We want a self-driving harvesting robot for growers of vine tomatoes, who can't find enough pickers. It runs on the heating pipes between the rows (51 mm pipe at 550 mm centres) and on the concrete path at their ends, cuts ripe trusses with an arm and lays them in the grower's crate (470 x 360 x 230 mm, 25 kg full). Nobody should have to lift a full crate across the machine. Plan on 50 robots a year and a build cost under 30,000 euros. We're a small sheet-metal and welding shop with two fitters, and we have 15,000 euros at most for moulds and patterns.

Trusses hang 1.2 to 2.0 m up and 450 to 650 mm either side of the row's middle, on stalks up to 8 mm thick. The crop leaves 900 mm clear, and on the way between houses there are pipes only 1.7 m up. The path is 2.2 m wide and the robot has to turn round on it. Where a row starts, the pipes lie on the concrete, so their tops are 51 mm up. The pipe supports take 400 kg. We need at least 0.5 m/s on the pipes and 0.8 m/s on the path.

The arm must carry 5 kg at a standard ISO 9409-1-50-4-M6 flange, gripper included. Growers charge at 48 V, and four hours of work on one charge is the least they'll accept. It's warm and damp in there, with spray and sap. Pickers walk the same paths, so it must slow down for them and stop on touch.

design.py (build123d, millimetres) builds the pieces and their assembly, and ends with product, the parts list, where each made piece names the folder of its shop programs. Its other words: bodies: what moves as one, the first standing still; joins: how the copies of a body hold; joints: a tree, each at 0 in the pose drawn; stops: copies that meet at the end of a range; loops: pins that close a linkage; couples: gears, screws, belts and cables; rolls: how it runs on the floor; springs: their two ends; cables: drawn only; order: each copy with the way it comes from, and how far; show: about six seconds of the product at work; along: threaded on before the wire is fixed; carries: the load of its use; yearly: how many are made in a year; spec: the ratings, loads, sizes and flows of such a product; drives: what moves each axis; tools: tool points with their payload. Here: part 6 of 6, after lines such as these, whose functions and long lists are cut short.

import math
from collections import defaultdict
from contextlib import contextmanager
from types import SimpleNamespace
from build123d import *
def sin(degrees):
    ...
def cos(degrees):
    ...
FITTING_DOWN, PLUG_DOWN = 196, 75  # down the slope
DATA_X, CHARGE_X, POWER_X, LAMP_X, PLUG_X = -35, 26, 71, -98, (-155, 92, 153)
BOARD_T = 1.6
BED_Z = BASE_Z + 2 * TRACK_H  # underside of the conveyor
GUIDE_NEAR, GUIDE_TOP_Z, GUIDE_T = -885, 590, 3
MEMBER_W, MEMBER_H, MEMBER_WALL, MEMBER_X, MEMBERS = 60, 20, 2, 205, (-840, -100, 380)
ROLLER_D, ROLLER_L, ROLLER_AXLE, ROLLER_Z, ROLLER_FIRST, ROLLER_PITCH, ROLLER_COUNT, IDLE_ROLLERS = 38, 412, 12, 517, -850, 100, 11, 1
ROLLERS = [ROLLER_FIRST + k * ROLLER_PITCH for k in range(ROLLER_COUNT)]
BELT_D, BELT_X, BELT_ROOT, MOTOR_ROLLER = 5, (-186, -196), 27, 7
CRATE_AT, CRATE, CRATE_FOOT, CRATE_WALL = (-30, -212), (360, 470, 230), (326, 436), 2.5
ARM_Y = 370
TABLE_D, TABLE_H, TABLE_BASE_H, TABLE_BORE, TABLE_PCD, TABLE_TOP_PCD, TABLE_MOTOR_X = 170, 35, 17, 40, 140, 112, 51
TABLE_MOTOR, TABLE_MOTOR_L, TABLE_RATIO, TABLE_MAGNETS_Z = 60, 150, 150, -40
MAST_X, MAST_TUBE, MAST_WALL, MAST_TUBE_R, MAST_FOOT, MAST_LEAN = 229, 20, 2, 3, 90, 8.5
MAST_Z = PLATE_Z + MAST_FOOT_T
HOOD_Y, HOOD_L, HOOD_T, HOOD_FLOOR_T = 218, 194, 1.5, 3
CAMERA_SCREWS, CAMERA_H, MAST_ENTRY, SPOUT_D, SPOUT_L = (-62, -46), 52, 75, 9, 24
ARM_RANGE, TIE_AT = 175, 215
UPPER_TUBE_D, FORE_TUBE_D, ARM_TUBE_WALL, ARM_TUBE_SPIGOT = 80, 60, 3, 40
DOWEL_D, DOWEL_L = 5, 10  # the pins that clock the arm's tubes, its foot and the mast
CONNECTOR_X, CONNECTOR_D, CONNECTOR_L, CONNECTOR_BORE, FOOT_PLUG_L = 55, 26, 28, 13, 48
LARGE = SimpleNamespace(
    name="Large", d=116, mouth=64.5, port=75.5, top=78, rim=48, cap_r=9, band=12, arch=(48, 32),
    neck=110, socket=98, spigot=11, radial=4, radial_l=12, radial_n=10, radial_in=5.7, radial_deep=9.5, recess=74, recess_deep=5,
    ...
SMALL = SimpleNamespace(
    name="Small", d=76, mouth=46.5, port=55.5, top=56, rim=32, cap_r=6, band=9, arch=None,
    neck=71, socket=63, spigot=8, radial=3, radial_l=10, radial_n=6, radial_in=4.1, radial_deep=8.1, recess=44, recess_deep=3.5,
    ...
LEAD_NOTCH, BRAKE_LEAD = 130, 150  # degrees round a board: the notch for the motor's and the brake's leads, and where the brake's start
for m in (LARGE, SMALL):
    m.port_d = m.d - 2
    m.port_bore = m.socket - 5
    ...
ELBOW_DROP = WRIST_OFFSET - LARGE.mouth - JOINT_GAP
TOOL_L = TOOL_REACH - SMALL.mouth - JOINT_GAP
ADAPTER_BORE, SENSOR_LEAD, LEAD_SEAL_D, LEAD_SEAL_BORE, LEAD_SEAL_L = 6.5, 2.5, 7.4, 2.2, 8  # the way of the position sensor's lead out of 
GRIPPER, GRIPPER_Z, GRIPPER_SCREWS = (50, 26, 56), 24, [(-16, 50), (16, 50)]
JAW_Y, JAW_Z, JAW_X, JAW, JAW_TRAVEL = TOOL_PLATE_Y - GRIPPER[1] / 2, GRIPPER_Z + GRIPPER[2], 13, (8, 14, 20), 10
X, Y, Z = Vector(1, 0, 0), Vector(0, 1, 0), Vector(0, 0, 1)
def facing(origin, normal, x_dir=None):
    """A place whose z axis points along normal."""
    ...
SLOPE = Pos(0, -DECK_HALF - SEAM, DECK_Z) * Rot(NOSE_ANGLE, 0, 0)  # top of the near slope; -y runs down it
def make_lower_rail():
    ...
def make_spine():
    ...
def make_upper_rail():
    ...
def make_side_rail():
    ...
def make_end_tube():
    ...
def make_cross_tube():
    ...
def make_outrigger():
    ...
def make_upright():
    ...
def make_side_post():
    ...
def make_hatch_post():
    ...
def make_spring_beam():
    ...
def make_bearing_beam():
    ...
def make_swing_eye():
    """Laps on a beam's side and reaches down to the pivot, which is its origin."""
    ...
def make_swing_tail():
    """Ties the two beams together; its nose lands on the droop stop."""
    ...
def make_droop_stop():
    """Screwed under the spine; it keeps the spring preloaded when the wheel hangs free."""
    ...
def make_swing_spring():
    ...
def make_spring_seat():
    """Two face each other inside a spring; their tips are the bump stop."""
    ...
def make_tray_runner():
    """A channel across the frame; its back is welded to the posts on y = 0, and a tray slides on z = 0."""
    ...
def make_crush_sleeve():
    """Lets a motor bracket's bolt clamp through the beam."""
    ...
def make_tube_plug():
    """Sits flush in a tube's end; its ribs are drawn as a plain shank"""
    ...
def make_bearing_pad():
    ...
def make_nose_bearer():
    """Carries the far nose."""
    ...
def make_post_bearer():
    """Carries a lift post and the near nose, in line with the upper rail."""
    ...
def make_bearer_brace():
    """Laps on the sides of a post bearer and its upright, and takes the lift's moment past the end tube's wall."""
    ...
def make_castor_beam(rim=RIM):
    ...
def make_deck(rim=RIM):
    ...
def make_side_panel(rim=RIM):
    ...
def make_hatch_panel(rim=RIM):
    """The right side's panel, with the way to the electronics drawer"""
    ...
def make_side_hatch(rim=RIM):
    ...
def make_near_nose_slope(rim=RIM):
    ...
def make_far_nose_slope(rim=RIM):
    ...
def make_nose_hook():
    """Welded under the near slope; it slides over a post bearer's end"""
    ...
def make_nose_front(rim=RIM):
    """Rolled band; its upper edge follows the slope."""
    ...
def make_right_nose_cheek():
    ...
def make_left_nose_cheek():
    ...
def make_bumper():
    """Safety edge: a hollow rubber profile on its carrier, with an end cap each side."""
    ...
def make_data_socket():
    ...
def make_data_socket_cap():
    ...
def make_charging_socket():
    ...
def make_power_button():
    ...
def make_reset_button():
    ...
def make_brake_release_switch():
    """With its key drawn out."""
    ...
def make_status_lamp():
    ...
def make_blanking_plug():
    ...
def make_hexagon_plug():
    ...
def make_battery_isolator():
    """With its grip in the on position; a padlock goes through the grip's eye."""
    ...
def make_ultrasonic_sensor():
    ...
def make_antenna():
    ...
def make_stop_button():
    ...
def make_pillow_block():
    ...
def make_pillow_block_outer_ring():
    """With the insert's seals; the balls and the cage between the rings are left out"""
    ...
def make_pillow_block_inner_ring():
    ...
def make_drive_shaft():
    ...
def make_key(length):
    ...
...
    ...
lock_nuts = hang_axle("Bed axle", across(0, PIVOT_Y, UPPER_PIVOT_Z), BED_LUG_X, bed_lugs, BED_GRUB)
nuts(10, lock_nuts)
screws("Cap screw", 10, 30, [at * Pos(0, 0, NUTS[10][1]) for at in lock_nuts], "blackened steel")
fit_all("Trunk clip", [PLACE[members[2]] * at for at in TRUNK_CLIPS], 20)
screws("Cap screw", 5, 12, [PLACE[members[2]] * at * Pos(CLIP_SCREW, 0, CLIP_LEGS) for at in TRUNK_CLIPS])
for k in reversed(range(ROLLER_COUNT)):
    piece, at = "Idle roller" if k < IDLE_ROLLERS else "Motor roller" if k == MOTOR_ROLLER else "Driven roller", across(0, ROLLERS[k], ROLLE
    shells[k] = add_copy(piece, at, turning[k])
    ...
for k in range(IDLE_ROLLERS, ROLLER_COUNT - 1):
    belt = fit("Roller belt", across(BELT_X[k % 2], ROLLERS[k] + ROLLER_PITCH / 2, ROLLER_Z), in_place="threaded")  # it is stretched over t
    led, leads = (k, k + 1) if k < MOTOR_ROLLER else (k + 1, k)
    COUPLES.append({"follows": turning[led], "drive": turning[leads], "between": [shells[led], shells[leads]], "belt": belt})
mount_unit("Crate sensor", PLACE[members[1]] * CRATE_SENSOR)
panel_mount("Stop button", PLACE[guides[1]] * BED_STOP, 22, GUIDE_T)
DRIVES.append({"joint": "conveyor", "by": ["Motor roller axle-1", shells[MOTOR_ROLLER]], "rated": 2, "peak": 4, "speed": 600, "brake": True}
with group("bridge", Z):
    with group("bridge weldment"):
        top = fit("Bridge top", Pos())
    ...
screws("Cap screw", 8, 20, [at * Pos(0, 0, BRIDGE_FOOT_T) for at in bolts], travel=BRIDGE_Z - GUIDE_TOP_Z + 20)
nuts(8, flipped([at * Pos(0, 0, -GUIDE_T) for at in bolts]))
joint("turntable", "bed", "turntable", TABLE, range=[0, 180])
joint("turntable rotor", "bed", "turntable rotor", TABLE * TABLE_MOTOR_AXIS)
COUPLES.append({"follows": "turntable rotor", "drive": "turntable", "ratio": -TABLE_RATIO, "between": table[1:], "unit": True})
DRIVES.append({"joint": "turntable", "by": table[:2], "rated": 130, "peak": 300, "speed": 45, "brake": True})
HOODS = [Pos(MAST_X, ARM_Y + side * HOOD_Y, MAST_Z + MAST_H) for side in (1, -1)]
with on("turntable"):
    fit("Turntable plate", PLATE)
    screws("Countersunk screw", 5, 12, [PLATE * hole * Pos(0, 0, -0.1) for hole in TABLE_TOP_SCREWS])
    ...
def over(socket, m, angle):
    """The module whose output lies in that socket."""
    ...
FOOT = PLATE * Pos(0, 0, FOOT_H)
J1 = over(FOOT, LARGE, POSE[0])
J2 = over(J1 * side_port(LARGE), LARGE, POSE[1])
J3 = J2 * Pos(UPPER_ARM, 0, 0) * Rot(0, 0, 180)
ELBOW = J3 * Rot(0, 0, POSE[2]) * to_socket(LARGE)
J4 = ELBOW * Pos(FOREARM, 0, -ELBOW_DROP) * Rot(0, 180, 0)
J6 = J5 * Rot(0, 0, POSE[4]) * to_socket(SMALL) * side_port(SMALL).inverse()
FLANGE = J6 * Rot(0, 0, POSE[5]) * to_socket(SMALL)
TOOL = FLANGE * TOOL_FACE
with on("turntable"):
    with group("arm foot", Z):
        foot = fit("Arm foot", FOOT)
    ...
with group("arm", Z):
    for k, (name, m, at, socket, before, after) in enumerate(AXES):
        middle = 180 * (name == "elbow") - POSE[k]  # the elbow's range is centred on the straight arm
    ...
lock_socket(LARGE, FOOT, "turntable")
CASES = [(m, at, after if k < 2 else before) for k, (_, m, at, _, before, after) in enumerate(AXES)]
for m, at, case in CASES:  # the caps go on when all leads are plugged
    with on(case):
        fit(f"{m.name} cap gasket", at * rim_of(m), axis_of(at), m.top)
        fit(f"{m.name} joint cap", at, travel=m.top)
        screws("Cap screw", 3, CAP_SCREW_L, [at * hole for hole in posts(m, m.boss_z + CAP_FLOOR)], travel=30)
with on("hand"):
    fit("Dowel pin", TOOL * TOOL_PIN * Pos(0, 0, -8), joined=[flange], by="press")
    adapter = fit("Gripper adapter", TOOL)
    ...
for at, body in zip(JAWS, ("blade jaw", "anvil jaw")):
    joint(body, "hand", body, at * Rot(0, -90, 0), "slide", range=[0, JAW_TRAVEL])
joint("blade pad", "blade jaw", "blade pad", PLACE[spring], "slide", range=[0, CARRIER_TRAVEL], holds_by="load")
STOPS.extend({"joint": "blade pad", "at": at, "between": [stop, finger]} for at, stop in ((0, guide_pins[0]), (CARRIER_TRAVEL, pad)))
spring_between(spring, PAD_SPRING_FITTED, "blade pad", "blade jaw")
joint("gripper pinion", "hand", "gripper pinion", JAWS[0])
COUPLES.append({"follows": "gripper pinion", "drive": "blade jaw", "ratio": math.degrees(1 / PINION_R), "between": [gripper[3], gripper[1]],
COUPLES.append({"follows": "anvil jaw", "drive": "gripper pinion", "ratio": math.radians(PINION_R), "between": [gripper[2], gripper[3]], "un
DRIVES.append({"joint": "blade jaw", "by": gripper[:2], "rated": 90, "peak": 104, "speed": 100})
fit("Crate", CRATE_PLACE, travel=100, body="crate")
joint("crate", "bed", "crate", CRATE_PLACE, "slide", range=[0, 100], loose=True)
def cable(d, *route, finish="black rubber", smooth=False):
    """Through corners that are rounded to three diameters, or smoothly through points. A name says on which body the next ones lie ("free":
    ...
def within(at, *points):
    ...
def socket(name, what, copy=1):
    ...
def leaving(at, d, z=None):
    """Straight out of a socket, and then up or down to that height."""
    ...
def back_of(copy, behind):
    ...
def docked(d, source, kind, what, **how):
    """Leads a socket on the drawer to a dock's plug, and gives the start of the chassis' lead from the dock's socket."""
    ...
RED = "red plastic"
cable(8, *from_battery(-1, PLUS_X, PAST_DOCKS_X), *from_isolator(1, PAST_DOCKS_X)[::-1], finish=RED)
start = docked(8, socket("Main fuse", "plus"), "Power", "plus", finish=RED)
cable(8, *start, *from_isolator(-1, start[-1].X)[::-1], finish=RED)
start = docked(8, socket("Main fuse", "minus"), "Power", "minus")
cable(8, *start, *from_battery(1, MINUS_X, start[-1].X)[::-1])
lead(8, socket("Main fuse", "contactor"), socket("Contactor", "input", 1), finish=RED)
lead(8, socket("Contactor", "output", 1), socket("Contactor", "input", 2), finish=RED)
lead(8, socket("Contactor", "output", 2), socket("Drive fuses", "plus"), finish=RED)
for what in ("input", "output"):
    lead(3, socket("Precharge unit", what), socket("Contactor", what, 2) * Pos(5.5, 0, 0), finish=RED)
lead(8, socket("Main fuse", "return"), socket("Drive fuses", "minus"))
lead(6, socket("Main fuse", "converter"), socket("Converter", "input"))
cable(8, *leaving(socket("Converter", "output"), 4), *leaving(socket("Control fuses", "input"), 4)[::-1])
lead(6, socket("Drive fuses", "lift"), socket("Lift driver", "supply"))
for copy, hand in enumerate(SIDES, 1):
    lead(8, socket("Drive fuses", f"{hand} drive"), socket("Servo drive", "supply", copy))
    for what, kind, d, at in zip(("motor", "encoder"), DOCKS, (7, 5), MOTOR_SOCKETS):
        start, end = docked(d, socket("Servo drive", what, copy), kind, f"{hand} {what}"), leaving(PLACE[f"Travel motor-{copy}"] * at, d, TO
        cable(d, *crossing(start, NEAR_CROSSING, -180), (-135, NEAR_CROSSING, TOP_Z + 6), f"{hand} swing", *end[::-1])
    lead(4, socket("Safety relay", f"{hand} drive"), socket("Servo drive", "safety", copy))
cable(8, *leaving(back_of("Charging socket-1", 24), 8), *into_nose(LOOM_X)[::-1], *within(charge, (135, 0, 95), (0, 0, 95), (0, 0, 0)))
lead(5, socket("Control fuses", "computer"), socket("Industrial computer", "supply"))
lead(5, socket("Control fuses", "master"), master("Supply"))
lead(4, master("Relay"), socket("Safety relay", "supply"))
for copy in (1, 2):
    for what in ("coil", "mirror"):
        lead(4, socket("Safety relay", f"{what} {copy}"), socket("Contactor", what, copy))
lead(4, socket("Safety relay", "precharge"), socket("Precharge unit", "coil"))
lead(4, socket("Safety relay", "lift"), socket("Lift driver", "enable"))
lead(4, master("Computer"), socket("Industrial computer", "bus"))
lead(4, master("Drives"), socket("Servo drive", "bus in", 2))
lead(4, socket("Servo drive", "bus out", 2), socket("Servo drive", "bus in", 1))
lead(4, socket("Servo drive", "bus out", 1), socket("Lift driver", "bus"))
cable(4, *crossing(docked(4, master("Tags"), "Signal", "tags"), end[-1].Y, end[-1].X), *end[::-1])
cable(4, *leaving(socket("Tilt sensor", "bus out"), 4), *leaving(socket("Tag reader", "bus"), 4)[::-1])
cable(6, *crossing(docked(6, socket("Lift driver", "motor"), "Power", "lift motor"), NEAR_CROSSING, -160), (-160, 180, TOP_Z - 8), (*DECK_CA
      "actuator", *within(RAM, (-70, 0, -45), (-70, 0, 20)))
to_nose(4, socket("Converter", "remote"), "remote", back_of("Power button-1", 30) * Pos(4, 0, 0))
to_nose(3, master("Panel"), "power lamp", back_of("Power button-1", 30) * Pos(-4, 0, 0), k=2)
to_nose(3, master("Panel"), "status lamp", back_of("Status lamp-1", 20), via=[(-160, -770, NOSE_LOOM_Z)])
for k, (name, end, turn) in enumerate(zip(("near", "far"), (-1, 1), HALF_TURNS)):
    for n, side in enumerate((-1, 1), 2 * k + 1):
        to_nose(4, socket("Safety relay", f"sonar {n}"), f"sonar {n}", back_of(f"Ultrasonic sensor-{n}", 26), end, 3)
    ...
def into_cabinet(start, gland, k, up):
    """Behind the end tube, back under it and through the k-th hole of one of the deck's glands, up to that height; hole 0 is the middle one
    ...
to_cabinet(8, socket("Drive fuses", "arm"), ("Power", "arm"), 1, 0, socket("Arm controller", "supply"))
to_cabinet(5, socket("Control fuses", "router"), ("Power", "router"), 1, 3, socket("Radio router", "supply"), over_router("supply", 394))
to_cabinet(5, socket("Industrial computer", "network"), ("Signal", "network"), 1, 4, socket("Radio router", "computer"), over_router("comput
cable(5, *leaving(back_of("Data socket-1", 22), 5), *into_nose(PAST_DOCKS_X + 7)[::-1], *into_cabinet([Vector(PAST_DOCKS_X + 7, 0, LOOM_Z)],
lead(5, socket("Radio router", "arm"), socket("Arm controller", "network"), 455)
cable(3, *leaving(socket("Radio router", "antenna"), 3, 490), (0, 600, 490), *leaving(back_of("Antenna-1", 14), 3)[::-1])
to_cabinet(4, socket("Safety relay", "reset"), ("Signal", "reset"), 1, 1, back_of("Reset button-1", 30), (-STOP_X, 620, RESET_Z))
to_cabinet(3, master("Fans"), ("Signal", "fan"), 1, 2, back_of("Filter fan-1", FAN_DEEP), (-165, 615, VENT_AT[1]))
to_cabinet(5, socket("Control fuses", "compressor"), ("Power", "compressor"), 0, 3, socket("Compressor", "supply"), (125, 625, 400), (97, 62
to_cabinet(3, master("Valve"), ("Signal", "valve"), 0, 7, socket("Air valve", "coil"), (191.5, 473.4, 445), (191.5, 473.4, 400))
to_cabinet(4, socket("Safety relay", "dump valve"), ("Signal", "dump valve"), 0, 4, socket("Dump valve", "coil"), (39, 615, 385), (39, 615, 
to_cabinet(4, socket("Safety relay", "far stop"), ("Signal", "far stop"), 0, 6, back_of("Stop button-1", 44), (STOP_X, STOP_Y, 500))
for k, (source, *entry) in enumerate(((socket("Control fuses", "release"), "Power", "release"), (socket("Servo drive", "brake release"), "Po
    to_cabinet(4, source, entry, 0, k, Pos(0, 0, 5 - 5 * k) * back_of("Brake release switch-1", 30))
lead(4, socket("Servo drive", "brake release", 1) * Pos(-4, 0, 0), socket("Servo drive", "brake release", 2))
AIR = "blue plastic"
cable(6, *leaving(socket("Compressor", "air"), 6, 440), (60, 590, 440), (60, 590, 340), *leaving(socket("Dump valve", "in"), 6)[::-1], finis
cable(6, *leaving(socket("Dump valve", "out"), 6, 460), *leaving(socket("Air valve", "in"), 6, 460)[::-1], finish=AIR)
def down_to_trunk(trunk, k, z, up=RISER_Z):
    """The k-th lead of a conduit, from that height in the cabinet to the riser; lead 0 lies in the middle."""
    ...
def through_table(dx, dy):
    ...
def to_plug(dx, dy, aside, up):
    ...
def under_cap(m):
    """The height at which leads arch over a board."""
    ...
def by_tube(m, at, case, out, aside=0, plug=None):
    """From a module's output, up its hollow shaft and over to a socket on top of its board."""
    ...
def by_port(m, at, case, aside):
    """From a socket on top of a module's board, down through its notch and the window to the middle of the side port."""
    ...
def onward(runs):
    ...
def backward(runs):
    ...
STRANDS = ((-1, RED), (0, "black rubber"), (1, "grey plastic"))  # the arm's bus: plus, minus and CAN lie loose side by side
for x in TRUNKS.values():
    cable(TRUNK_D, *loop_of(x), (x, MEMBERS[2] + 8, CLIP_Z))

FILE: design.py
for side, finish in STRANDS:
    d = LARGE.cable
    cable(d, *leaving(socket("Arm controller", "arm") * Pos(side * d, 0, 0), d, 535), *down_to_trunk("power", 3 + side, 535), *through_table(0, side * d),
          *onward(by_tube(LARGE, J1, "shoulder link", "turntable", side * d)), finish=finish)
cable(6, *into_cabinet(docked(6, socket("Drive fuses", "bed"), "Power", "bed"), 1, 7, 530), *down_to_trunk("power", 0, 530, 660), (-60, 425, 660), *leaving(socket("Turntable driver", "supply"), 6, 660)[::-1])
cable(4, *leaving(socket("Arm controller", "bed"), 4, 545), *down_to_trunk("power", 1, 545, 670), (-60, 430, 670), *leaving(socket("Turntable driver", "bus"), 4, 670)[::-1])
for side, end, k, port, n in ((1, "far", 1, "shut", 5), (-1, "near", 2, "open", 4)):
    cable(5, *leaving(socket("Radio router", f"{end} camera"), 5, 520), *down_to_trunk("signal", k, 520), *to_plug(10, 4 * side, 2.6 * side, 2.4))
    cable(4, *leaving(socket("Air valve", port), 4, 400), *down_to_trunk("signal", n, 400), *to_plug(4, 11 * side, 2.2 * side, -3), finish=AIR)
under_rollers, stop = (BED_Z + GUIDE_T + MEMBER_H + ROLLER_Z - ROLLER_D / 2) / 2, back_of("Stop button-2", 44)
cable(4, *into_cabinet(docked(4, socket("Safety relay", "bed stop"), "Signal", "bed stop"), 0, 5, 470), *down_to_trunk("signal", 6, 470, 530), (150, 380, 530), (150, 300, under_rollers),
      (150, stop.position.Y + 25, under_rollers), (150, stop.position.Y, stop.position.Z), stop.position)
for what, d, z in (("motor", 7, 640), ("encoder", 5, 615)):
    cable(d, "bed", *leaving(socket("Turntable driver", what), d, z), (TABLE_MOTOR_X - 10, ARM_Y + 75, z), (TABLE_MOTOR_X - 10, ARM_Y + TABLE_MOTOR / 2, z))
cable(4, "bed", *leaving(socket("Turntable driver", "roller"), 4, 640), (180, 260, 640), (180, 260, 575), (180, 175, 575), (219, 140, 575), (219, ROLLERS[MOTOR_ROLLER], 575),
      (219, ROLLERS[MOTOR_ROLLER], ROLLER_Z + ROLLER_AXLE / 2))
cable(3, "bed", *leaving(socket("Crate sensor", "signal"), 3), (135, -70, under_rollers), (135, 215, under_rollers), (135, 215, 630),
      *leaving(socket("Turntable driver", "sensor"), 3, 630)[::-1])

# ---- Inside the arm: crimped leads are threaded through a hollow shaft and then latched into their plug; the plugs pass the windows and notches
for side, finish in STRANDS:
    thick, thin = side * LARGE.cable, side * SMALL.cable
    cable(LARGE.cable, *onward(by_port(LARGE, J1, "shoulder link", thick) + by_tube(LARGE, J2, "upper arm", "shoulder link", -thick)), finish=finish)
    cable(LARGE.cable, *onward(by_port(LARGE, J2, "upper arm", thick)), *backward(by_port(LARGE, J3, "upper arm", -thick)), finish=finish)
    cable(SMALL.cable, *backward(by_tube(LARGE, J3, "upper arm", "forearm", thin, LARGE.wrist_plug)), *within(ELBOW, (0, -thin, -ELBOW_DROP)), *backward(by_port(SMALL, J4, "forearm", thin)), finish=finish)
    for (_, at, case), (_, beyond, out) in zip(CASES[3:], CASES[4:]):
        cable(SMALL.cable, *backward(by_tube(SMALL, at, case, out, thin)), *backward(by_port(SMALL, beyond, out, -thin)), finish=finish)
cable(SENSOR_LEAD, *backward(by_tube(SMALL, J6, "second wrist link", "hand", 1.4, SMALL.sensor_plug)), *within(TOOL, (0, 0, -TOOL_L / 2), (0, 0, GRIPPER_Z)))
cable(2.5, *backward(by_tube(SMALL, J6, "second wrist link", "hand", -1.4)), *within(FLANGE * TOOL_SOCKET, (0, 0, -SMALL.port_d / 2), (0, 0, -7)))
for m, at, case in CASES:
    on_board, notch = m.board_z + BOARD_T + 2, Rot(0, 0, LEAD_NOTCH) * Pos((m.board_d - m.lead) / 2 + 0.5, 0, 0)
    hole, brake = lead_hole(m, 0).position, Vector(m.brake_d / 2 - 3, 0).rotate(Axis.Z, BRAKE_LEAD)
    for d, start, low, aside, plug, finish in ((m.lead, hole, m.stack_z + m.stack + m.coil - 1, -m.lead / 2, hole + Y, RED), (1.5, brake, m.brake_z + m.brake_h, 2, Vector(m.brake_plug), "white plastic")):
        rim, across_z = within(notch, (0, aside, 0))[0], max(low, m.brake_z) + 3.3 * d
        cable(d, case, *within(at, start + Z * low, start + Z * across_z, rim + Z * across_z, rim + Z * under_cap(m), plug + Z * under_cap(m), plug + Z * on_board), finish=finish)

# ---- Outside the arm and up the mast
# The hoses' sleeve is held at the Foot plug and by one tie on each arm tube, and nowhere else. It passes round the outside of the folded elbow, so it slackens as the elbow opens
SLEEVE_END, SLEEVE_RISE, WRIST_SLEEVE = (-58, 500, 1195), (178, 360, 880), [(-135, 362, 1158), (-158, 342, 1153), (-175, 320, 1150)]
ELBOW_LOOP_R, ELBOW_LOOP_Z, FOREARM_TIE_AT = 82, -50, 112
HOSE_COIL_R, HOSE_COIL_TURNS = 18, 9  # the recoil coil pays out 0.6 m through the loose wrist sleeve; all three wrists at their ends take 0.52 m
plug = within(FOOT * FOOT_CONNECTOR, (0, 0, CONNECTOR_L + FOOT_PLUG_L))[0]
below, behind, middle, above, over = (within(J3 * Rot(0, 0, angle), (ELBOW_LOOP_R, 0, ELBOW_LOOP_Z))[0] for angle in (-35, -75, -135, -195, -245))
forearm_tie = ELBOW * ELBOW_BRANCH * Pos(0, 0, FOREARM_TIE_AT)
cable(10, "turntable", plug, plug + X * 12, SLEEVE_RISE, (150, 400, 950), "shoulder link", (60, 470, 1005), "upper arm", (-28, 545, 1035), (-100, 565, 1020), (-145, 500, 935), (-160, 420, 852),
      (-162, 340, 845), (-164, 302, 905), (-174, 340, 985), (-190, 480, 1060), (-183, 535, 1118), (-155, 530, 1165), (-105, 532, 1162), (-78, 575, 1135), below, behind, "free", middle,
      "forearm", above, over, *within(forearm_tie, (-FORE_TUBE_D / 2 - 6, 6, 0)), SLEEVE_END, smooth=True)
cable(4, "turntable", plug, plug + X * 8, (163, 347, 806), (188, 335, 808), (202, 350, 818), (192, 360, 845), SLEEVE_RISE, finish=AIR, smooth=True)
cable(10, "first wrist link", *WRIST_SLEEVE, smooth=True)
span = Vector(WRIST_SLEEVE[0]) - Vector(SLEEVE_END)
for k, at in enumerate(AIR_PORTS):
    count = 6 * HOSE_COIL_TURNS
    turns = within(facing(SLEEVE_END, span, span.cross(Z)), *((HOSE_COIL_R * cos(60 * n), HOSE_COIL_R * sin(60 * n), 24 + 6 * k + (span.length - 52) * n / count) for n in range(count + 1)))
    cable(4, "forearm", SLEEVE_END, *turns, "first wrist link", *WRIST_SLEEVE, (-184, 303, 1149 + 4 * k), "second wrist link", (-218 + 6 * k, 215, 1180 - 10 * k),
          "hand", *within(TOOL * at, (0, 0, 45 - 10 * k), (0, 0, 14), (0, 0, 10)), finish=AIR, smooth=True)
cable(12, "turntable", plug, plug + X * 12, (195, 325, 850), (208, 310, 960), (190, 312, 1075), (160, 335, 1150), (160, 385, 1120), (195, 400, 990), (208, 400, 895), (222, 378, 825), (MAST_X, ARM_Y, MAST_Z + 15), smooth=True)
for k, (hood, turn) in enumerate(zip(HOODS, HALF_TURNS)):
    post, eye = PLACE[f"Mast post-{k + 1}"], hood * turn * Pos(0, 0, HOOD_FLOOR_T + CAMERA_H)
    cable(5, "turntable", (MAST_X, ARM_Y, MAST_Z + 15), *within(post, (MAST_ENTRY - 13, -49, 0), (MAST_ENTRY + 3.5, 5, 0), (MAST_ENTRY + 80, 0, 0), (MAST_POST_L + SPOUT_L + 4, 0, 0)),
          *within(eye, (0, -38, -4), (0, -22, 4)))

# ---- Ties and the cap's cord
cable(3, "upper arm", *((J2 * Pos(TIE_AT, 0, 0) * Rot(20 * k, 0, 0) * Pos(0, 0, UPPER_TUBE_D / 2 + 1.8)).position for k in range(19)), finish="white plastic", smooth=True)
cable(3, "forearm", *within(forearm_tie, *(((FORE_TUBE_D / 2 + 8) * cos(20 * k) - 6, (FORE_TUBE_D / 2 + 8) * sin(20 * k), 0) for k in range(19))), finish="black plastic", smooth=True)
cable(2.5, "upper arm", (-152, 528, 1162), (-185, 512, 1136), (-222, 500, 1098), finish="white plastic", smooth=True)
face = CRATE_AT[1] - CRATE[1] / 2 - 2
for d, *points in ((3, (-21, 767), (-22, 695), (-25, 540)), (3, (-27, 738), (-33, 650), (-37, 576), (-35, 540)), (2, (-37, 576), (-64, 594), (-86, 631)), (7, (-22, 699), (-22, 691)), (7, (-37, 580), (-37, 572))):
    cable(d, "bed", *((x, face - d / 2 + 1.5, z) for x, z in points), finish="white plastic", smooth=True)
cable(1.5, *within(SLOPE, (DATA_X - 15, -FITTING_DOWN + 8, 2), (DATA_X - 30, -FITTING_DOWN + 8, 8), (DATA_X - 39, -FITTING_DOWN - 25, 8)), *within(SOCKET_CAP, (0, 18, 6), (0, 10, 6)), finish="white plastic", smooth=True)


def placed(name, piece):
    return [at * piece for at in PLACES[name]]


if __name__ == "__main__":
    assembly = Compound(children=[
        *placed("Spine", make_spine()),  # Spine
        *placed("Cross tube", make_cross_tube()),  # Cross tube
        *placed("Lower rail", make_lower_rail()),  # Lower rail
        *placed("Bearing pad", make_bearing_pad()),  # Bearing pad
        *placed("Castor beam", make_castor_beam()),  # Castor beam
        *placed("Swing lug", make_swing_lug()),  # Swing lug
        *placed("Outrigger", make_outrigger()),  # Outrigger
        *placed("Side post", make_side_post()),  # Side post
        *placed("Upright", make_upright()),  # Upright
        *placed("Hatch post", make_hatch_post()),  # Hatch post
        *placed("Tray runner", make_tray_runner()),  # Tray runner
        *placed("Side rail", make_side_rail()),  # Side rail
        *placed("End tube", make_end_tube()),  # End tube
        *placed("Upper rail", make_upper_rail()),  # Upper rail
        *placed("Nose bearer", make_nose_bearer()),  # Nose bearer
        *placed("Post bearer", make_post_bearer()),  # Post bearer
        *placed("Bearer brace", make_bearer_brace()),  # Bearer brace
        *placed("Rivet nut M8", make_rivet_nut(8)),  # Rivet nut M8
        *placed("Rivet nut M4", make_rivet_nut(4)),  # Rivet nut M4
        *placed("Rivet nut M5", make_rivet_nut(5)),  # Rivet nut M5
        *placed("Rivet nut M6", make_rivet_nut(6)),  # Rivet nut M6
        *placed("Tube plug", make_tube_plug()),  # Tube plug
        *placed("Spring seat", make_spring_seat()),  # Spring seat
        *placed("Swing tube", make_swing_tube()),  # Swing tube
        *placed("Swing eye", make_swing_eye()),  # Swing eye
        *placed("Bearing beam", make_bearing_beam()),  # Bearing beam
        *placed("Spring beam", make_spring_beam()),  # Spring beam
        *placed("Swing tail", make_swing_tail()),  # Swing tail
        *placed("Pivot bush", make_pivot_bush()),  # Pivot bush
        *placed("Swing spring", make_swing_spring()),  # Swing spring
        *placed("Pivot shim", make_flat_ring("Pivot shim")),  # Pivot shim
        *placed("Swing axle", make_swing_axle()),  # Swing axle
        *placed("Set screw M5x12 with thread lock", make_set_screw(5, 12)),  # Set screw M5x12 with thread lock
        *placed("Axle washer", make_flat_ring("Axle washer")),  # Axle washer
        *placed("Cap screw M10x25 with thread lock", make_cap_screw(10, 25)),  # Cap screw M10x25 with thread lock
        *placed("Droop stop", make_droop_stop()),  # Droop stop
        *placed("Cap screw M8x20 with thread lock", make_cap_screw(8, 20)),  # Cap screw M8x20 with thread lock
        *placed("Crush sleeve", make_crush_sleeve()),  # Crush sleeve
        *placed("Motor bracket", make_motor_bracket()),  # Motor bracket

        *placed("Travel motor", make_travel_motor()),  # Travel motor
        *placed("Travel motor rotor", make_travel_motor_rotor()),  # Travel motor rotor
        *placed("Travel motor shaft", make_travel_motor_shaft()),  # Travel motor shaft
        *placed("Cap screw M6x16 with thread lock", make_cap_screw(6, 16)),  # Cap screw M6x16 with thread lock
        *placed("Motor sprocket", make_motor_sprocket()),  # Motor sprocket
        *placed("Set screw M6x10 with thread lock", make_set_screw(6, 10)),  # Set screw M6x10 with thread lock
        *placed("Washer M8", make_washer(8)),  # Washer M8
        *placed("Cap screw M8x60 with thread lock", make_cap_screw(8, 60)),  # Cap screw M8x60 with thread lock
        *placed("Nut M8", make_nut(8)),  # Nut M8
        *placed("Drive shaft", make_drive_shaft()),  # Drive shaft
        *placed("Key 8x7x25", make_key(25)),  # Key 8x7x25
        *placed("Axle sprocket", make_axle_sprocket()),  # Axle sprocket
        *placed("Pillow block", make_pillow_block()),  # Pillow block
        *placed("Pillow block outer ring", make_pillow_block_outer_ring()),  # Pillow block outer ring
        *placed("Pillow block inner ring", make_pillow_block_inner_ring()),  # Pillow block inner ring
        *placed("Set screw M6x5 with thread lock", make_set_screw(6, 5)),  # Set screw M6x5 with thread lock
        *placed("Wheel spacer", make_wheel_spacer()),  # Wheel spacer
        *placed("Key 8x7x50", make_key(50)),  # Key 8x7x50
        *placed("Key 8x7x40", make_key(40)),  # Key 8x7x40
        *placed("Rail wheel", make_rail_wheel()),  # Rail wheel
        *placed("Road wheel centre", make_road_wheel_centre()),  # Road wheel centre
        *placed("Road wheel tyre", make_road_wheel_tyre()),  # Road wheel tyre
        *placed("End washer", make_end_washer()),  # End washer
        *placed("Washer M10", make_washer(10)),  # Washer M10
        *placed("Cap screw M10x30 with thread lock", make_cap_screw(10, 30)),  # Cap screw M10x30 with thread lock
        *placed("Drive chain", make_drive_chain()),  # Drive chain
        *placed("Guard band", make_guard_band()),  # Guard band
        *placed("Outer guard cheek", make_outer_guard_cheek()),  # Outer guard cheek
        *placed("Inner guard cheek", make_inner_guard_cheek()),  # Inner guard cheek
        *placed("Guard foot", make_guard_foot()),  # Guard foot
        *placed("Button screw M4x12 with thread lock", make_button_screw(4, 12)),  # Button screw M4x12 with thread lock
        *placed("Idler axle", make_idler_axle()),  # Idler axle
        *placed("Idler wheel", make_idler_wheel()),  # Idler wheel
        *placed("Castor plate", make_castor_plate()),  # Castor plate
        *placed("Castor fork", make_castor_fork()),  # Castor fork
        *placed("Castor wheel", make_castor_wheel()),  # Castor wheel
        *placed("Castor shim", make_castor_shim()),  # Castor shim
        *placed("Button screw M8x20 with thread lock", make_button_screw(8, 20)),  # Button screw M8x20 with thread lock
        *placed("Battery tray", make_battery_tray()),  # Battery tray
        *placed("Tray handle", make_tray_handle()),  # Tray handle
        *placed("Cap screw M5x10 with thread lock", make_cap_screw(5, 10)),  # Cap screw M5x10 with thread lock
        *placed("Battery", make_battery()),  # Battery
        *placed("Battery strap", make_battery_strap()),  # Battery strap
        *placed("Battery pad", make_battery_pad()),  # Battery pad
        *placed("Button screw M6x12 with thread lock", make_button_screw(6, 12)),  # Button screw M6x12 with thread lock
        *placed("Nut M6", make_nut(6)),  # Nut M6
        *placed("Tray buffer", make_tray_buffer()),  # Tray buffer
        *placed("Dock plate", make_dock_plate()),  # Dock plate
        *placed("Power dock socket", make_dock_socket("Power")),  # Power dock socket
        *placed("Cap screw M4x12 with thread lock", make_cap_screw(4, 12)),  # Cap screw M4x12 with thread lock
        *placed("Signal dock socket", make_dock_socket("Signal")),  # Signal dock socket
        *placed("Electronics tray", make_electronics_tray()),  # Electronics tray
        *placed("Power dock plug", make_dock_plug("Power")),  # Power dock plug
        *placed("Signal dock plug", make_dock_plug("Signal")),  # Signal dock plug
        *placed("Lift driver", make_unit("Lift driver")),  # Lift driver
        *placed("Servo drive", make_unit("Servo drive")),  # Servo drive
        *placed("Converter", make_unit("Converter")),  # Converter
        *placed("Industrial computer", make_unit("Industrial computer")),  # Industrial computer
        *placed("Safety relay", make_unit("Safety relay")),  # Safety relay
        *placed("Main fuse", make_unit("Main fuse")),  # Main fuse
        *placed("Control fuses", make_unit("Control fuses")),  # Control fuses
        *placed("Drive fuses", make_unit("Drive fuses")),  # Drive fuses
        *placed("Contactor", make_unit("Contactor")),  # Contactor
        *placed("Precharge unit", make_unit("Precharge unit")),  # Precharge unit
        *placed("Standoff M3x10", make_standoff(3, 10)),  # Standoff M3x10
        *placed("Nut M3", make_nut(3)),  # Nut M3
        *placed("Master board", make_master_board()),  # Master board
        *placed("Cap screw M3x6 with thread lock", make_cap_screw(3, 6)),  # Cap screw M3x6 with thread lock
        *placed("Tag reader", make_unit("Tag reader")),  # Tag reader
        *placed("Tilt sensor", make_unit("Tilt sensor")),  # Tilt sensor
        *placed("Guidance plate", make_guidance_plate()),  # Guidance plate
        *placed("Guidance camera", make_guidance_camera()),  # Guidance camera
        *placed("Ring light", make_ring_light()),  # Ring light
        *placed("Deck", make_deck()),  # Deck
        *placed("Deck gland", make_deck_gland()),  # Deck gland
        *placed("Panel nut M20", make_nut(20)),  # Panel nut M20
        *placed("Cabinet gland", make_cabinet_gland()),  # Cabinet gland
        *placed("Panel nut M32", make_nut(32)),  # Panel nut M32
        *placed("Base strip", make_base_strip()),  # Base strip
        *placed("Button screw M6x16 with thread lock", make_button_screw(6, 16)),  # Button screw M6x16 with thread lock
        *placed("Base plate", make_base_plate()),  # Base plate
        *placed("Track", make_track()),  # Track
        *placed("Anchor plate", make_anchor_plate()),  # Anchor plate
        *placed("Anchor lug", make_anchor_lug()),  # Anchor lug
        *placed("Button screw M8x30 with thread lock", make_button_screw(8, 30)),  # Button screw M8x30 with thread lock
        *placed("Pivot tube", make_pivot_tube()),  # Pivot tube
        *placed("Leg eye", make_leg_eye()),  # Leg eye
        *placed("Scissor leg", make_scissor_leg()),  # Scissor leg
        *placed("Short roller stub", make_short_roller_stub()),  # Short roller stub
        *placed("Centre sleeve", make_centre_sleeve()),  # Centre sleeve
        *placed("Track roller", make_track_roller()),  # Track roller
        *placed("Circlip", make_circlip()),  # Circlip
        *placed("Pivot collar", make_pivot_collar()),  # Pivot collar
        *placed("Lever tube", make_lever_tube()),  # Lever tube
        *placed("Lever lug", make_lever_lug()),  # Lever lug
        *placed("Long roller stub", make_long_roller_stub()),  # Long roller stub
        *placed("Centre pin", make_centre_pin()),  # Centre pin
        *placed("Support washer", make_flat_ring("Support washer")),  # Support washer
        *placed("Pivot axle", make_pivot_axle()),  # Pivot axle
        *placed("Cap screw M8x25 with thread lock", make_cap_screw(8, 25)),  # Cap screw M8x25 with thread lock
        *placed("Post plate", make_post_plate()),  # Post plate
        *placed("Post rim", make_post_rim()),  # Post rim
        *placed("Post foot", make_post_foot()),  # Post foot
        *placed("Cap screw M8x30 with thread lock", make_cap_screw(8, 30)),  # Cap screw M8x30 with thread lock
        *placed("Lift actuator", make_lift_actuator()),  # Lift actuator
        *placed("Lift actuator motor", make_lift_actuator_motor()),  # Lift actuator motor
        *placed("Lift actuator rod", make_lift_actuator_rod()),  # Lift actuator rod
        *placed("Actuator pin", make_actuator_pin()),  # Actuator pin
        *placed("Snap ring", make_snap_ring()),  # Snap ring
        *placed("Cabinet floor", make_cabinet_floor()),  # Cabinet floor
        *placed("Clinch stud", make_clinch_stud()),  # Clinch stud
        *placed("Arm controller", make_unit("Arm controller")),  # Arm controller
        *placed("Nut M4", make_nut(4)),  # Nut M4
        *placed("Compressor", make_unit("Compressor")),  # Compressor
        *placed("Air valve", make_unit("Air valve")),  # Air valve
        *placed("Dump valve", make_unit("Dump valve")),  # Dump valve
        *placed("Radio router", make_unit("Radio router")),  # Radio router
        *placed("Cabinet shell", make_cabinet_shell()),  # Cabinet shell
        *placed("Cabinet bar", make_cabinet_bar()),  # Cabinet bar
        *placed("Stop button", make_stop_button()),  # Stop button
        *placed("Panel nut M22", make_nut(22)),  # Panel nut M22
        *placed("Reset button", make_reset_button()),  # Reset button
        *placed("Brake release switch", make_brake_release_switch()),  # Brake release switch
        *placed("Antenna", make_antenna()),  # Antenna
        *placed("Panel nut M12", make_nut(12)),  # Panel nut M12
        *placed("Cabinet side", make_cabinet_side()),  # Cabinet side
        *placed("Outlet filter", make_outlet_filter()),  # Outlet filter
        *placed("Button screw M4x16", make_button_screw(4, 16)),  # Button screw M4x16
        *placed("Lock nut M4", make_lock_nut()),  # Lock nut M4
        *placed("Filter fan", make_filter_fan()),  # Filter fan
        *placed("Near nose slope", make_near_nose_slope()),  # Near nose slope
        *placed("Nose front", make_nose_front()),  # Nose front
        *placed("Right nose cheek", make_right_nose_cheek()),  # Right nose cheek
        *placed("Left nose cheek", make_left_nose_cheek()),  # Left nose cheek
        *placed("Nose hook", make_nose_hook()),  # Nose hook
        *placed("Ultrasonic sensor", make_ultrasonic_sensor()),  # Ultrasonic sensor
        *placed("Data socket", make_data_socket()),  # Data socket
        *placed("Charging socket", make_charging_socket()),  # Charging socket
        *placed("Power button", make_power_button()),  # Power button
        *placed("Status lamp", make_status_lamp()),  # Status lamp
        *placed("Hexagon plug", make_hexagon_plug()),  # Hexagon plug
        *placed("Blanking plug", make_blanking_plug()),  # Blanking plug
        *placed("Bumper", make_bumper()),  # Bumper
        *placed("Button screw M5x10 with thread lock", make_button_screw(5, 10)),  # Button screw M5x10 with thread lock
        *placed("Far nose slope", make_far_nose_slope()),  # Far nose slope
        *placed("Battery isolator", make_battery_isolator()),  # Battery isolator
        *placed("Button screw M8x16 with thread lock", make_button_screw(8, 16)),  # Button screw M8x16 with thread lock
        *placed("Washer M6", make_washer(6)),  # Washer M6
        *placed("Data socket cap", make_data_socket_cap()),  # Data socket cap
        *placed("Hatch panel", make_hatch_panel()),  # Hatch panel
        *placed("Button screw M5x12 with thread lock", make_button_screw(5, 12)),  # Button screw M5x12 with thread lock
        *placed("Side panel", make_side_panel()),  # Side panel
        *placed("Side hatch", make_side_hatch()),  # Side hatch
        *placed("Button screw M5x16", make_button_screw(5, 16)),  # Button screw M5x16
        *placed("Right guide", make_right_guide()),  # Right guide
        *placed("Near cross member", make_near_cross_member()),  # Near cross member
        *placed("Middle cross member", make_middle_cross_member()),  # Middle cross member
        *placed("Far cross member", make_far_cross_member()),  # Far cross member
        *placed("Crate stop", make_crate_stop()),  # Crate stop
        *placed("Left guide", make_left_guide()),  # Left guide
        *placed("Pivot lug", make_pivot_lug()),  # Pivot lug
        *placed("Bed axle", make_bed_axle()),  # Bed axle
        *placed("Nut M10", make_nut(10)),  # Nut M10
        *placed("Trunk clip", make_trunk_clip()),  # Trunk clip
        *placed("Cap screw M5x12 with thread lock", make_cap_screw(5, 12)),  # Cap screw M5x12 with thread lock
        *placed("Driven roller", make_driven_roller()),  # Driven roller
        *placed("Driven roller axle", make_driven_roller_axle()),  # Driven roller axle
        *placed("Roller shim", make_flat_ring("Roller shim")),  # Roller shim
        *placed("Motor roller", make_motor_roller()),  # Motor roller
        *placed("Motor roller axle", make_motor_roller_axle()),  # Motor roller axle
        *placed("Idle roller", make_idle_roller()),  # Idle roller
        *placed("Idle roller axle", make_idle_roller_axle()),  # Idle roller axle
        *placed("Roller belt", make_roller_belt()),  # Roller belt
        *placed("Crate sensor", make_unit("Crate sensor")),  # Crate sensor
        *placed("Bridge top", make_bridge_top()),  # Bridge top
        *placed("Bridge cheek", make_bridge_cheek()),  # Bridge cheek
        *placed("Bridge foot", make_bridge_foot()),  # Bridge foot
        *placed("Turntable", make_turntable()),  # Turntable
        *placed("Turntable rotor", make_turntable_rotor()),  # Turntable rotor
        *placed("Turntable output", make_turntable_output()),  # Turntable output
        *placed("Cap screw M8x16 with thread lock", make_cap_screw(8, 16)),  # Cap screw M8x16 with thread lock
        *placed("Turntable driver", make_unit("Turntable driver")),  # Turntable driver
        *placed("Turntable plate", make_turntable_plate()),  # Turntable plate
        *placed("Countersunk screw M5x12 with thread lock", make_countersunk_screw(5, 12)),  # Countersunk screw M5x12 with thread lock
        *placed("Mast foot", make_mast_foot()),  # Mast foot
        *placed("Mast post", make_mast_post()),  # Mast post
        *placed("Lower mast rung", make_lower_mast_rung()),  # Lower mast rung
        *placed("Upper mast rung", make_upper_mast_rung()),  # Upper mast rung
        *placed("Mast panel", make_mast_panel()),  # Mast panel
        *placed("Mast gusset", make_mast_gusset()),  # Mast gusset
        *placed("Hood tab", make_hood_tab()),  # Hood tab
        *placed("Tab gusset", make_tab_gusset()),  # Tab gusset
        *placed("Grommet", make_grommet()),  # Grommet
        *placed("Mast plug", make_mast_plug()),  # Mast plug
        *placed("Dowel pin 5x10", make_dowel_pin(DOWEL_D, DOWEL_L)),  # Dowel pin 5x10
        *placed("Cap screw M6x20 with thread lock", make_cap_screw(6, 20)),  # Cap screw M6x20 with thread lock
        *placed("Hood", make_hood()),  # Hood
        *placed("Hood floor", make_hood_floor()),  # Hood floor
        *placed("Hood back", make_hood_back()),  # Hood back
        *placed("Fruit camera", make_fruit_camera()),  # Fruit camera
        *placed("Cap screw M4x10 with thread lock", make_cap_screw(4, 10)),  # Cap screw M4x10 with thread lock
        *placed("Button screw M5x16 with thread lock", make_button_screw(5, 16)),  # Button screw M5x16 with thread lock
        *placed("Arm foot", make_arm_foot()),  # Arm foot
        *placed("Foot connector", make_foot_connector()),  # Foot connector
        *placed("Foot plug", make_foot_plug()),  # Foot plug
        *placed("Cap screw M8x35 with thread lock", make_cap_screw(8, 35)),  # Cap screw M8x35 with thread lock
        *placed("Large joint housing", make_joint_housing(LARGE)),  # Large joint housing
        *placed("Large stator stack", make_stator_stack(LARGE)),  # Large stator stack
        *placed("Large stator coils", make_stator_coils(LARGE)),  # Large stator coils
        *placed("Large reducer housing", make_reducer_housing(LARGE)),  # Large reducer housing
        *placed("Large reducer output", make_reducer_output(LARGE)),  # Large reducer output
        *placed("Large wave generator", make_wave_generator(LARGE)),  # Large wave generator
        *placed("Large rotor shaft", make_rotor_shaft(LARGE)),  # Large rotor shaft
        *placed("Large motor rotor", make_motor_rotor(LARGE)),  # Large motor rotor
        *placed("Cap screw M4x16 with thread lock", make_cap_screw(4, 16)),  # Cap screw M4x16 with thread lock
        *placed("Large joint seal", make_joint_seal(LARGE)),  # Large joint seal
        *placed("Large bearing plate", make_bearing_plate(LARGE)),  # Large bearing plate
        *placed("Large lead sleeve", make_lead_sleeve(LARGE)),  # Large lead sleeve
        *placed("Large wave washer", make_wave_washer(LARGE)),  # Large wave washer
        *placed("Large bearing outer ring", make_bearing_outer_ring(LARGE)),  # Large bearing outer ring
        *placed("Large bearing inner ring", make_bearing_inner_ring(LARGE)),  # Large bearing inner ring
        *placed("Large brake", make_brake(LARGE)),  # Large brake
        *placed("Large brake disc", make_brake_disc(LARGE)),  # Large brake disc
        *placed("Cap screw M3x25 with thread lock", make_cap_screw(3, 25)),  # Cap screw M3x25 with thread lock
        *placed("Set screw M3x4 with thread lock", make_set_screw(3, 4)),  # Set screw M3x4 with thread lock
        *placed("Large tube bearing outer ring", make_tube_bearing_outer_ring(LARGE)),  # Large tube bearing outer ring
        *placed("Large tube bearing inner ring", make_tube_bearing_inner_ring(LARGE)),  # Large tube bearing inner ring
        *placed("Large motor encoder ring", make_motor_encoder_ring(LARGE)),  # Large motor encoder ring
        *placed("Set screw M3x3 with thread lock", make_set_screw(3, 3)),  # Set screw M3x3 with thread lock
        *placed("Large output flange", make_output_flange(LARGE)),  # Large output flange
        *placed("Large cable tube", make_cable_tube(LARGE)),  # Large cable tube
        *placed("Cap screw M5x16 with thread lock", make_cap_screw(5, 16)),  # Cap screw M5x16 with thread lock
        *placed("Standoff M3x30", make_standoff(3, 30)),  # Standoff M3x30
        *placed("Large drive board", make_drive_board(LARGE)),  # Large drive board
        *placed("Large output encoder ring", make_output_encoder_ring(LARGE)),  # Large output encoder ring
        *placed("Standoff M3x20", make_standoff(3, 20)),  # Standoff M3x20
        *placed("Countersunk screw M4x12 with thread lock", make_countersunk_screw(4, 12)),  # Countersunk screw M4x12 with thread lock
        *placed("Large joint band", make_joint_band(LARGE)),  # Large joint band
        *placed("Upper arm tube", make_upper_arm_tube()),  # Upper arm tube
        *placed("Upper arm cone", make_upper_arm_cone()),  # Upper arm cone
        *placed("Elbow", make_elbow()),  # Elbow
        *placed("Forearm tube", make_forearm_tube()),  # Forearm tube
        *placed("Forearm cone", make_forearm_cone()),  # Forearm cone
        *placed("Small joint housing", make_joint_housing(SMALL)),  # Small joint housing
        *placed("Small stator stack", make_stator_stack(SMALL)),  # Small stator stack
        *placed("Small stator coils", make_stator_coils(SMALL)),  # Small stator coils
        *placed("Small reducer housing", make_reducer_housing(SMALL)),  # Small reducer housing
        *placed("Small reducer output", make_reducer_output(SMALL)),  # Small reducer output
        *placed("Small wave generator", make_wave_generator(SMALL)),  # Small wave generator
        *placed("Small rotor shaft", make_rotor_shaft(SMALL)),  # Small rotor shaft
        *placed("Cap screw M2.5x6 with thread lock", make_cap_screw(2.5, 6)),  # Cap screw M2.5x6 with thread lock
        *placed("Small motor rotor", make_motor_rotor(SMALL)),  # Small motor rotor
        *placed("Cap screw M3x12 with thread lock", make_cap_screw(3, 12)),  # Cap screw M3x12 with thread lock
        *placed("Small joint seal", make_joint_seal(SMALL)),  # Small joint seal
        *placed("Small bearing plate", make_bearing_plate(SMALL)),  # Small bearing plate
        *placed("Small lead sleeve", make_lead_sleeve(SMALL)),  # Small lead sleeve
        *placed("Small wave washer", make_wave_washer(SMALL)),  # Small wave washer
        *placed("Small bearing outer ring", make_bearing_outer_ring(SMALL)),  # Small bearing outer ring
        *placed("Small bearing inner ring", make_bearing_inner_ring(SMALL)),  # Small bearing inner ring
        *placed("Small brake", make_brake(SMALL)),  # Small brake
        *placed("Small brake disc", make_brake_disc(SMALL)),  # Small brake disc
        *placed("Cap screw M2.5x16 with thread lock", make_cap_screw(2.5, 16)),  # Cap screw M2.5x16 with thread lock
        *placed("Small tube bearing outer ring", make_tube_bearing_outer_ring(SMALL)),  # Small tube bearing outer ring
        *placed("Small tube bearing inner ring", make_tube_bearing_inner_ring(SMALL)),  # Small tube bearing inner ring
        *placed("Small motor encoder ring", make_motor_encoder_ring(SMALL)),  # Small motor encoder ring
        *placed("Small output flange", make_output_flange(SMALL)),  # Small output flange
        *placed("Small cable tube", make_cable_tube(SMALL)),  # Small cable tube
        *placed("Standoff M3x23", make_standoff(3, 23)),  # Standoff M3x23
        *placed("Small drive board", make_drive_board(SMALL)),  # Small drive board
        *placed("Small output encoder ring", make_output_encoder_ring(SMALL)),  # Small output encoder ring
        *placed("Standoff M3x12", make_standoff(3, 12)),  # Standoff M3x12
        *placed("Countersunk screw M3x10 with thread lock", make_countersunk_screw(3, 10)),  # Countersunk screw M3x10 with thread lock
        *placed("Small joint band", make_joint_band(SMALL)),  # Small joint band
        *placed("Tool flange", make_tool_flange()),  # Tool flange
        *placed("Tool socket", make_tool_socket()),  # Tool socket
        *placed("Large cap gasket", make_cap_gasket(LARGE)),  # Large cap gasket
        *placed("Large joint cap", make_joint_cap(LARGE)),  # Large joint cap
        *placed("Cap screw M3x8 with thread lock", make_cap_screw(3, 8)),  # Cap screw M3x8 with thread lock
        *placed("Small cap gasket", make_cap_gasket(SMALL)),  # Small cap gasket
        *placed("Small joint cap", make_joint_cap(SMALL)),  # Small joint cap
        *placed("Dowel pin", make_dowel_pin(6, 14)),  # Dowel pin
        *placed("Gripper adapter", make_gripper_adapter()),  # Gripper adapter
        *placed("Lead seal", make_lead_seal()),  # Lead seal
        *placed("Gripper guard", make_gripper_guard()),  # Gripper guard
        *placed("Standoff M4x30", make_standoff(4, 30)),  # Standoff M4x30
        *placed("Air gripper", make_air_gripper()),  # Air gripper
        *placed("Gripper jaw", make_gripper_jaw()),  # Gripper jaw
        *placed("Gripper pinion", make_gripper_pinion()),  # Gripper pinion
        *placed("Gripper finger", make_gripper_finger()),  # Gripper finger
        *placed("Dowel pin 3x10", make_dowel_pin(3, 10)),  # Dowel pin 3x10
        *placed("Finger pad", make_finger_pad()),  # Finger pad
        *placed("Blade finger", make_blade_finger()),  # Blade finger
        *placed("Pad spring", make_pad_spring()),  # Pad spring
        *placed("Pad carrier", make_pad_carrier()),  # Pad carrier
        *placed("Shoulder screw", make_shoulder_screw()),  # Shoulder screw
        *placed("Stalk blade", make_stalk_blade()),  # Stalk blade
        *placed("Button screw M3x8 with thread lock", make_button_screw(3, 8)),  # Button screw M3x8 with thread lock
        *placed("Button screw M4x16 with thread lock", make_button_screw(4, 16)),  # Button screw M4x16 with thread lock
        *placed("Gripper top plate", make_gripper_top_plate()),  # Gripper top plate
        *placed("Crate", make_crate()),  # Crate
    ])

product = {
    "name": "Greenhouse rail harvesting robot",
    "yearly": 50,

    "pieces": PIECES,
    "bodies": dict(BODIES),
    "joins": JOINS,
    "joints": JOINTS,
    "stops": STOPS,
    "springs": SPRINGS,
    "loops": LOOPS,
    "couples": COUPLES,
    "drives": DRIVES,
    "tools": [{"on": "Tool flange-1", "at": rounded(TOOL.position), "payload_kg": 5}],
    "rolls": {"along": [0, 1, 0], "wheels": WHEELS},
    "order": ORDER,
    # Supply rails; every lead between the drawer and the chassis passes the Power dock or the Signal dock, which are parted with the Battery isolator off
    #   48 V: Battery (40 Ah, 60 A, 120 A peak, with its own fuse) > Battery isolator on the far nose > Main fuse, in cores of 16 mm2 (cable 8).
    #     Its 63 A branch > two Contactors in series > Drive fuses > each Servo drive (20 A fuse; 10 A, 30 A peak; 2 x 2.5 mm2, cable 8), the Arm controller (20 A fuse; 13 A, 18 A peak;
    #     2 x 2.5 mm2, cable 8), the Turntable driver (15 A fuse; 10 A; 2 x 1.5 mm2, cable 6) and the Lift driver (10 A fuse; 6 A; cable 6). Its 15 A branch > Converter (cable 6).
    #     The first Contactor closes without current, the Precharge unit fills the drives' capacitors round the second (5 A at most, 0.5 s), and then that one closes.
    #   24 V: Converter (20 A) > Control fuses > Industrial computer (2 A, fuse 5), Radio router (1 A, fuse 3), Brake release switch (1 A, fuse 3), Compressor (2.5 A, fuse 5)
    #     and Master board (2 A, fuse 3), which feeds the Safety relay. The Power button switches the Converter's remote input: with it off, 24 V is dead and the Contactors open.
    #   Charging socket > the Battery's charge port (20 A, behind its protection board; 2 x 2.5 mm2, cable 8).
    # Motors, brakes and encoders
    #   Travel motors: a Servo drive each; cable 7 for phases and brake, cable 5 for the encoder. Lift actuator, its end switches and encoder: Lift driver, cable 6.
    #   Turntable: Turntable driver (CAN from the Arm controller, cable 4); cable 7 for phases and brake, cable 5 for the absolute encoder. Motor roller and its brake: its own driver, cable 4.
    #   Arm: Arm controller > trunk > drive board to drive board through the hollow shafts, in three strands (plus, minus, CAN). As far as the elbow a pole has 3 x 0.75 mm2 on three
    #     contacts of 8.5 A (strand 3.4); behind the 8 A fuse on the elbow's board, 3 x 0.34 mm2 on three contacts of 3 A (strand 2.2) for the wrists' 4.9 A.
    #   Each drive board has its motor's leads and its brake's leads; it reads the rotor's code wheel by light and the output's ring by its field.
    #     On the last board the gripper's sensor has a socket of its own (12 V, ground, PNP signal), the Tool socket takes the bus, and a solder jumper ends the CAN pair in 120 ohms.
    #   Gripper: Compressor > Dump valve > Air valve (Master board) > a hose 4 from each of its two ports > Foot plug > sleeve along the arm > recoil coil on the forearm.
    # Sensors and safety
    #   Master board: four Ring lights, Status lamp, Filter fan, and the sonars' distances from the Safety relay; RS-485 through the Tilt sensor to the Tag reader;
    #     CAN through both Servo drives to the Lift driver, and to the computer.
    #   Industrial computer: two Guidance cameras. Radio router: Antenna, Data socket, Arm controller, and a PoE cable 5 for each Fruit camera, through the trunk and the mast's conduit.
    #   Crate sensor: an input of the Turntable driver.
    #   Both Stop buttons (cabinet and bed) and both Bumpers > Safety relay > both Contactors' coils, the Servo drives' safety inputs, the Lift driver's enable and the Dump valve, which vents the knife.
    #     The Contactors take 48 V off every motor. Every brake closes without power. Only the Reset button resets the relay, and only if both mirror contacts have closed.
    #   The two Ultrasonic sensors of a nose are two channels of the Safety relay. Full speed needs 1.2 m clear ahead (the robot stops in 0.35 m); else the Servo drives'
    #     safely limited speed is 0.1 m/s on the tyres and 0.06 on the pipes; from 0.1 it stops in 12 mm of the Bumper's 17.
    #   With a Bumper still pressed, the Reset button frees only the direction away from it, at the limited speed.
    #   Held over, the Brake release switch lifts both travel brakes, and its second pole keeps the Contactors open: the robot can be pushed. Work ends at 10% charge, which leaves enough for that.
    "cables": CABLES,
    "carries": [{"on": ["Crate-1"], "newtons": 250}],
    "show": [
        {"move": {"roll": 400, "lift": 110, "shoulder": -50, "elbow": 70}, "seconds": 1.5},
        {"move": {"base": -90, "wrist 1": 7, "wrist 2": 20}, "seconds": 1},
        {"move": {"shoulder": -72, "elbow": 100, "wrist 1": 15, "wrist 2": 0}, "seconds": 0.7},
        {"move": {"blade jaw": JAW_TRAVEL}, "seconds": 0.3},
        {"move": {"base": 0, "shoulder": -75, "elbow": 62, "wrist 1": 64, "wrist 3": 90}, "seconds": 1.2},
        {"move": {"blade jaw": 0}, "seconds": 0.3},
        {"move": {"turntable": 180, "shoulder": -50, "elbow": 70, "wrist 1": 7, "wrist 3": 0, "conveyor": 360}, "seconds": 1.5},
    ],
    "spec": {"grams": 290000, "volts": 48},
}
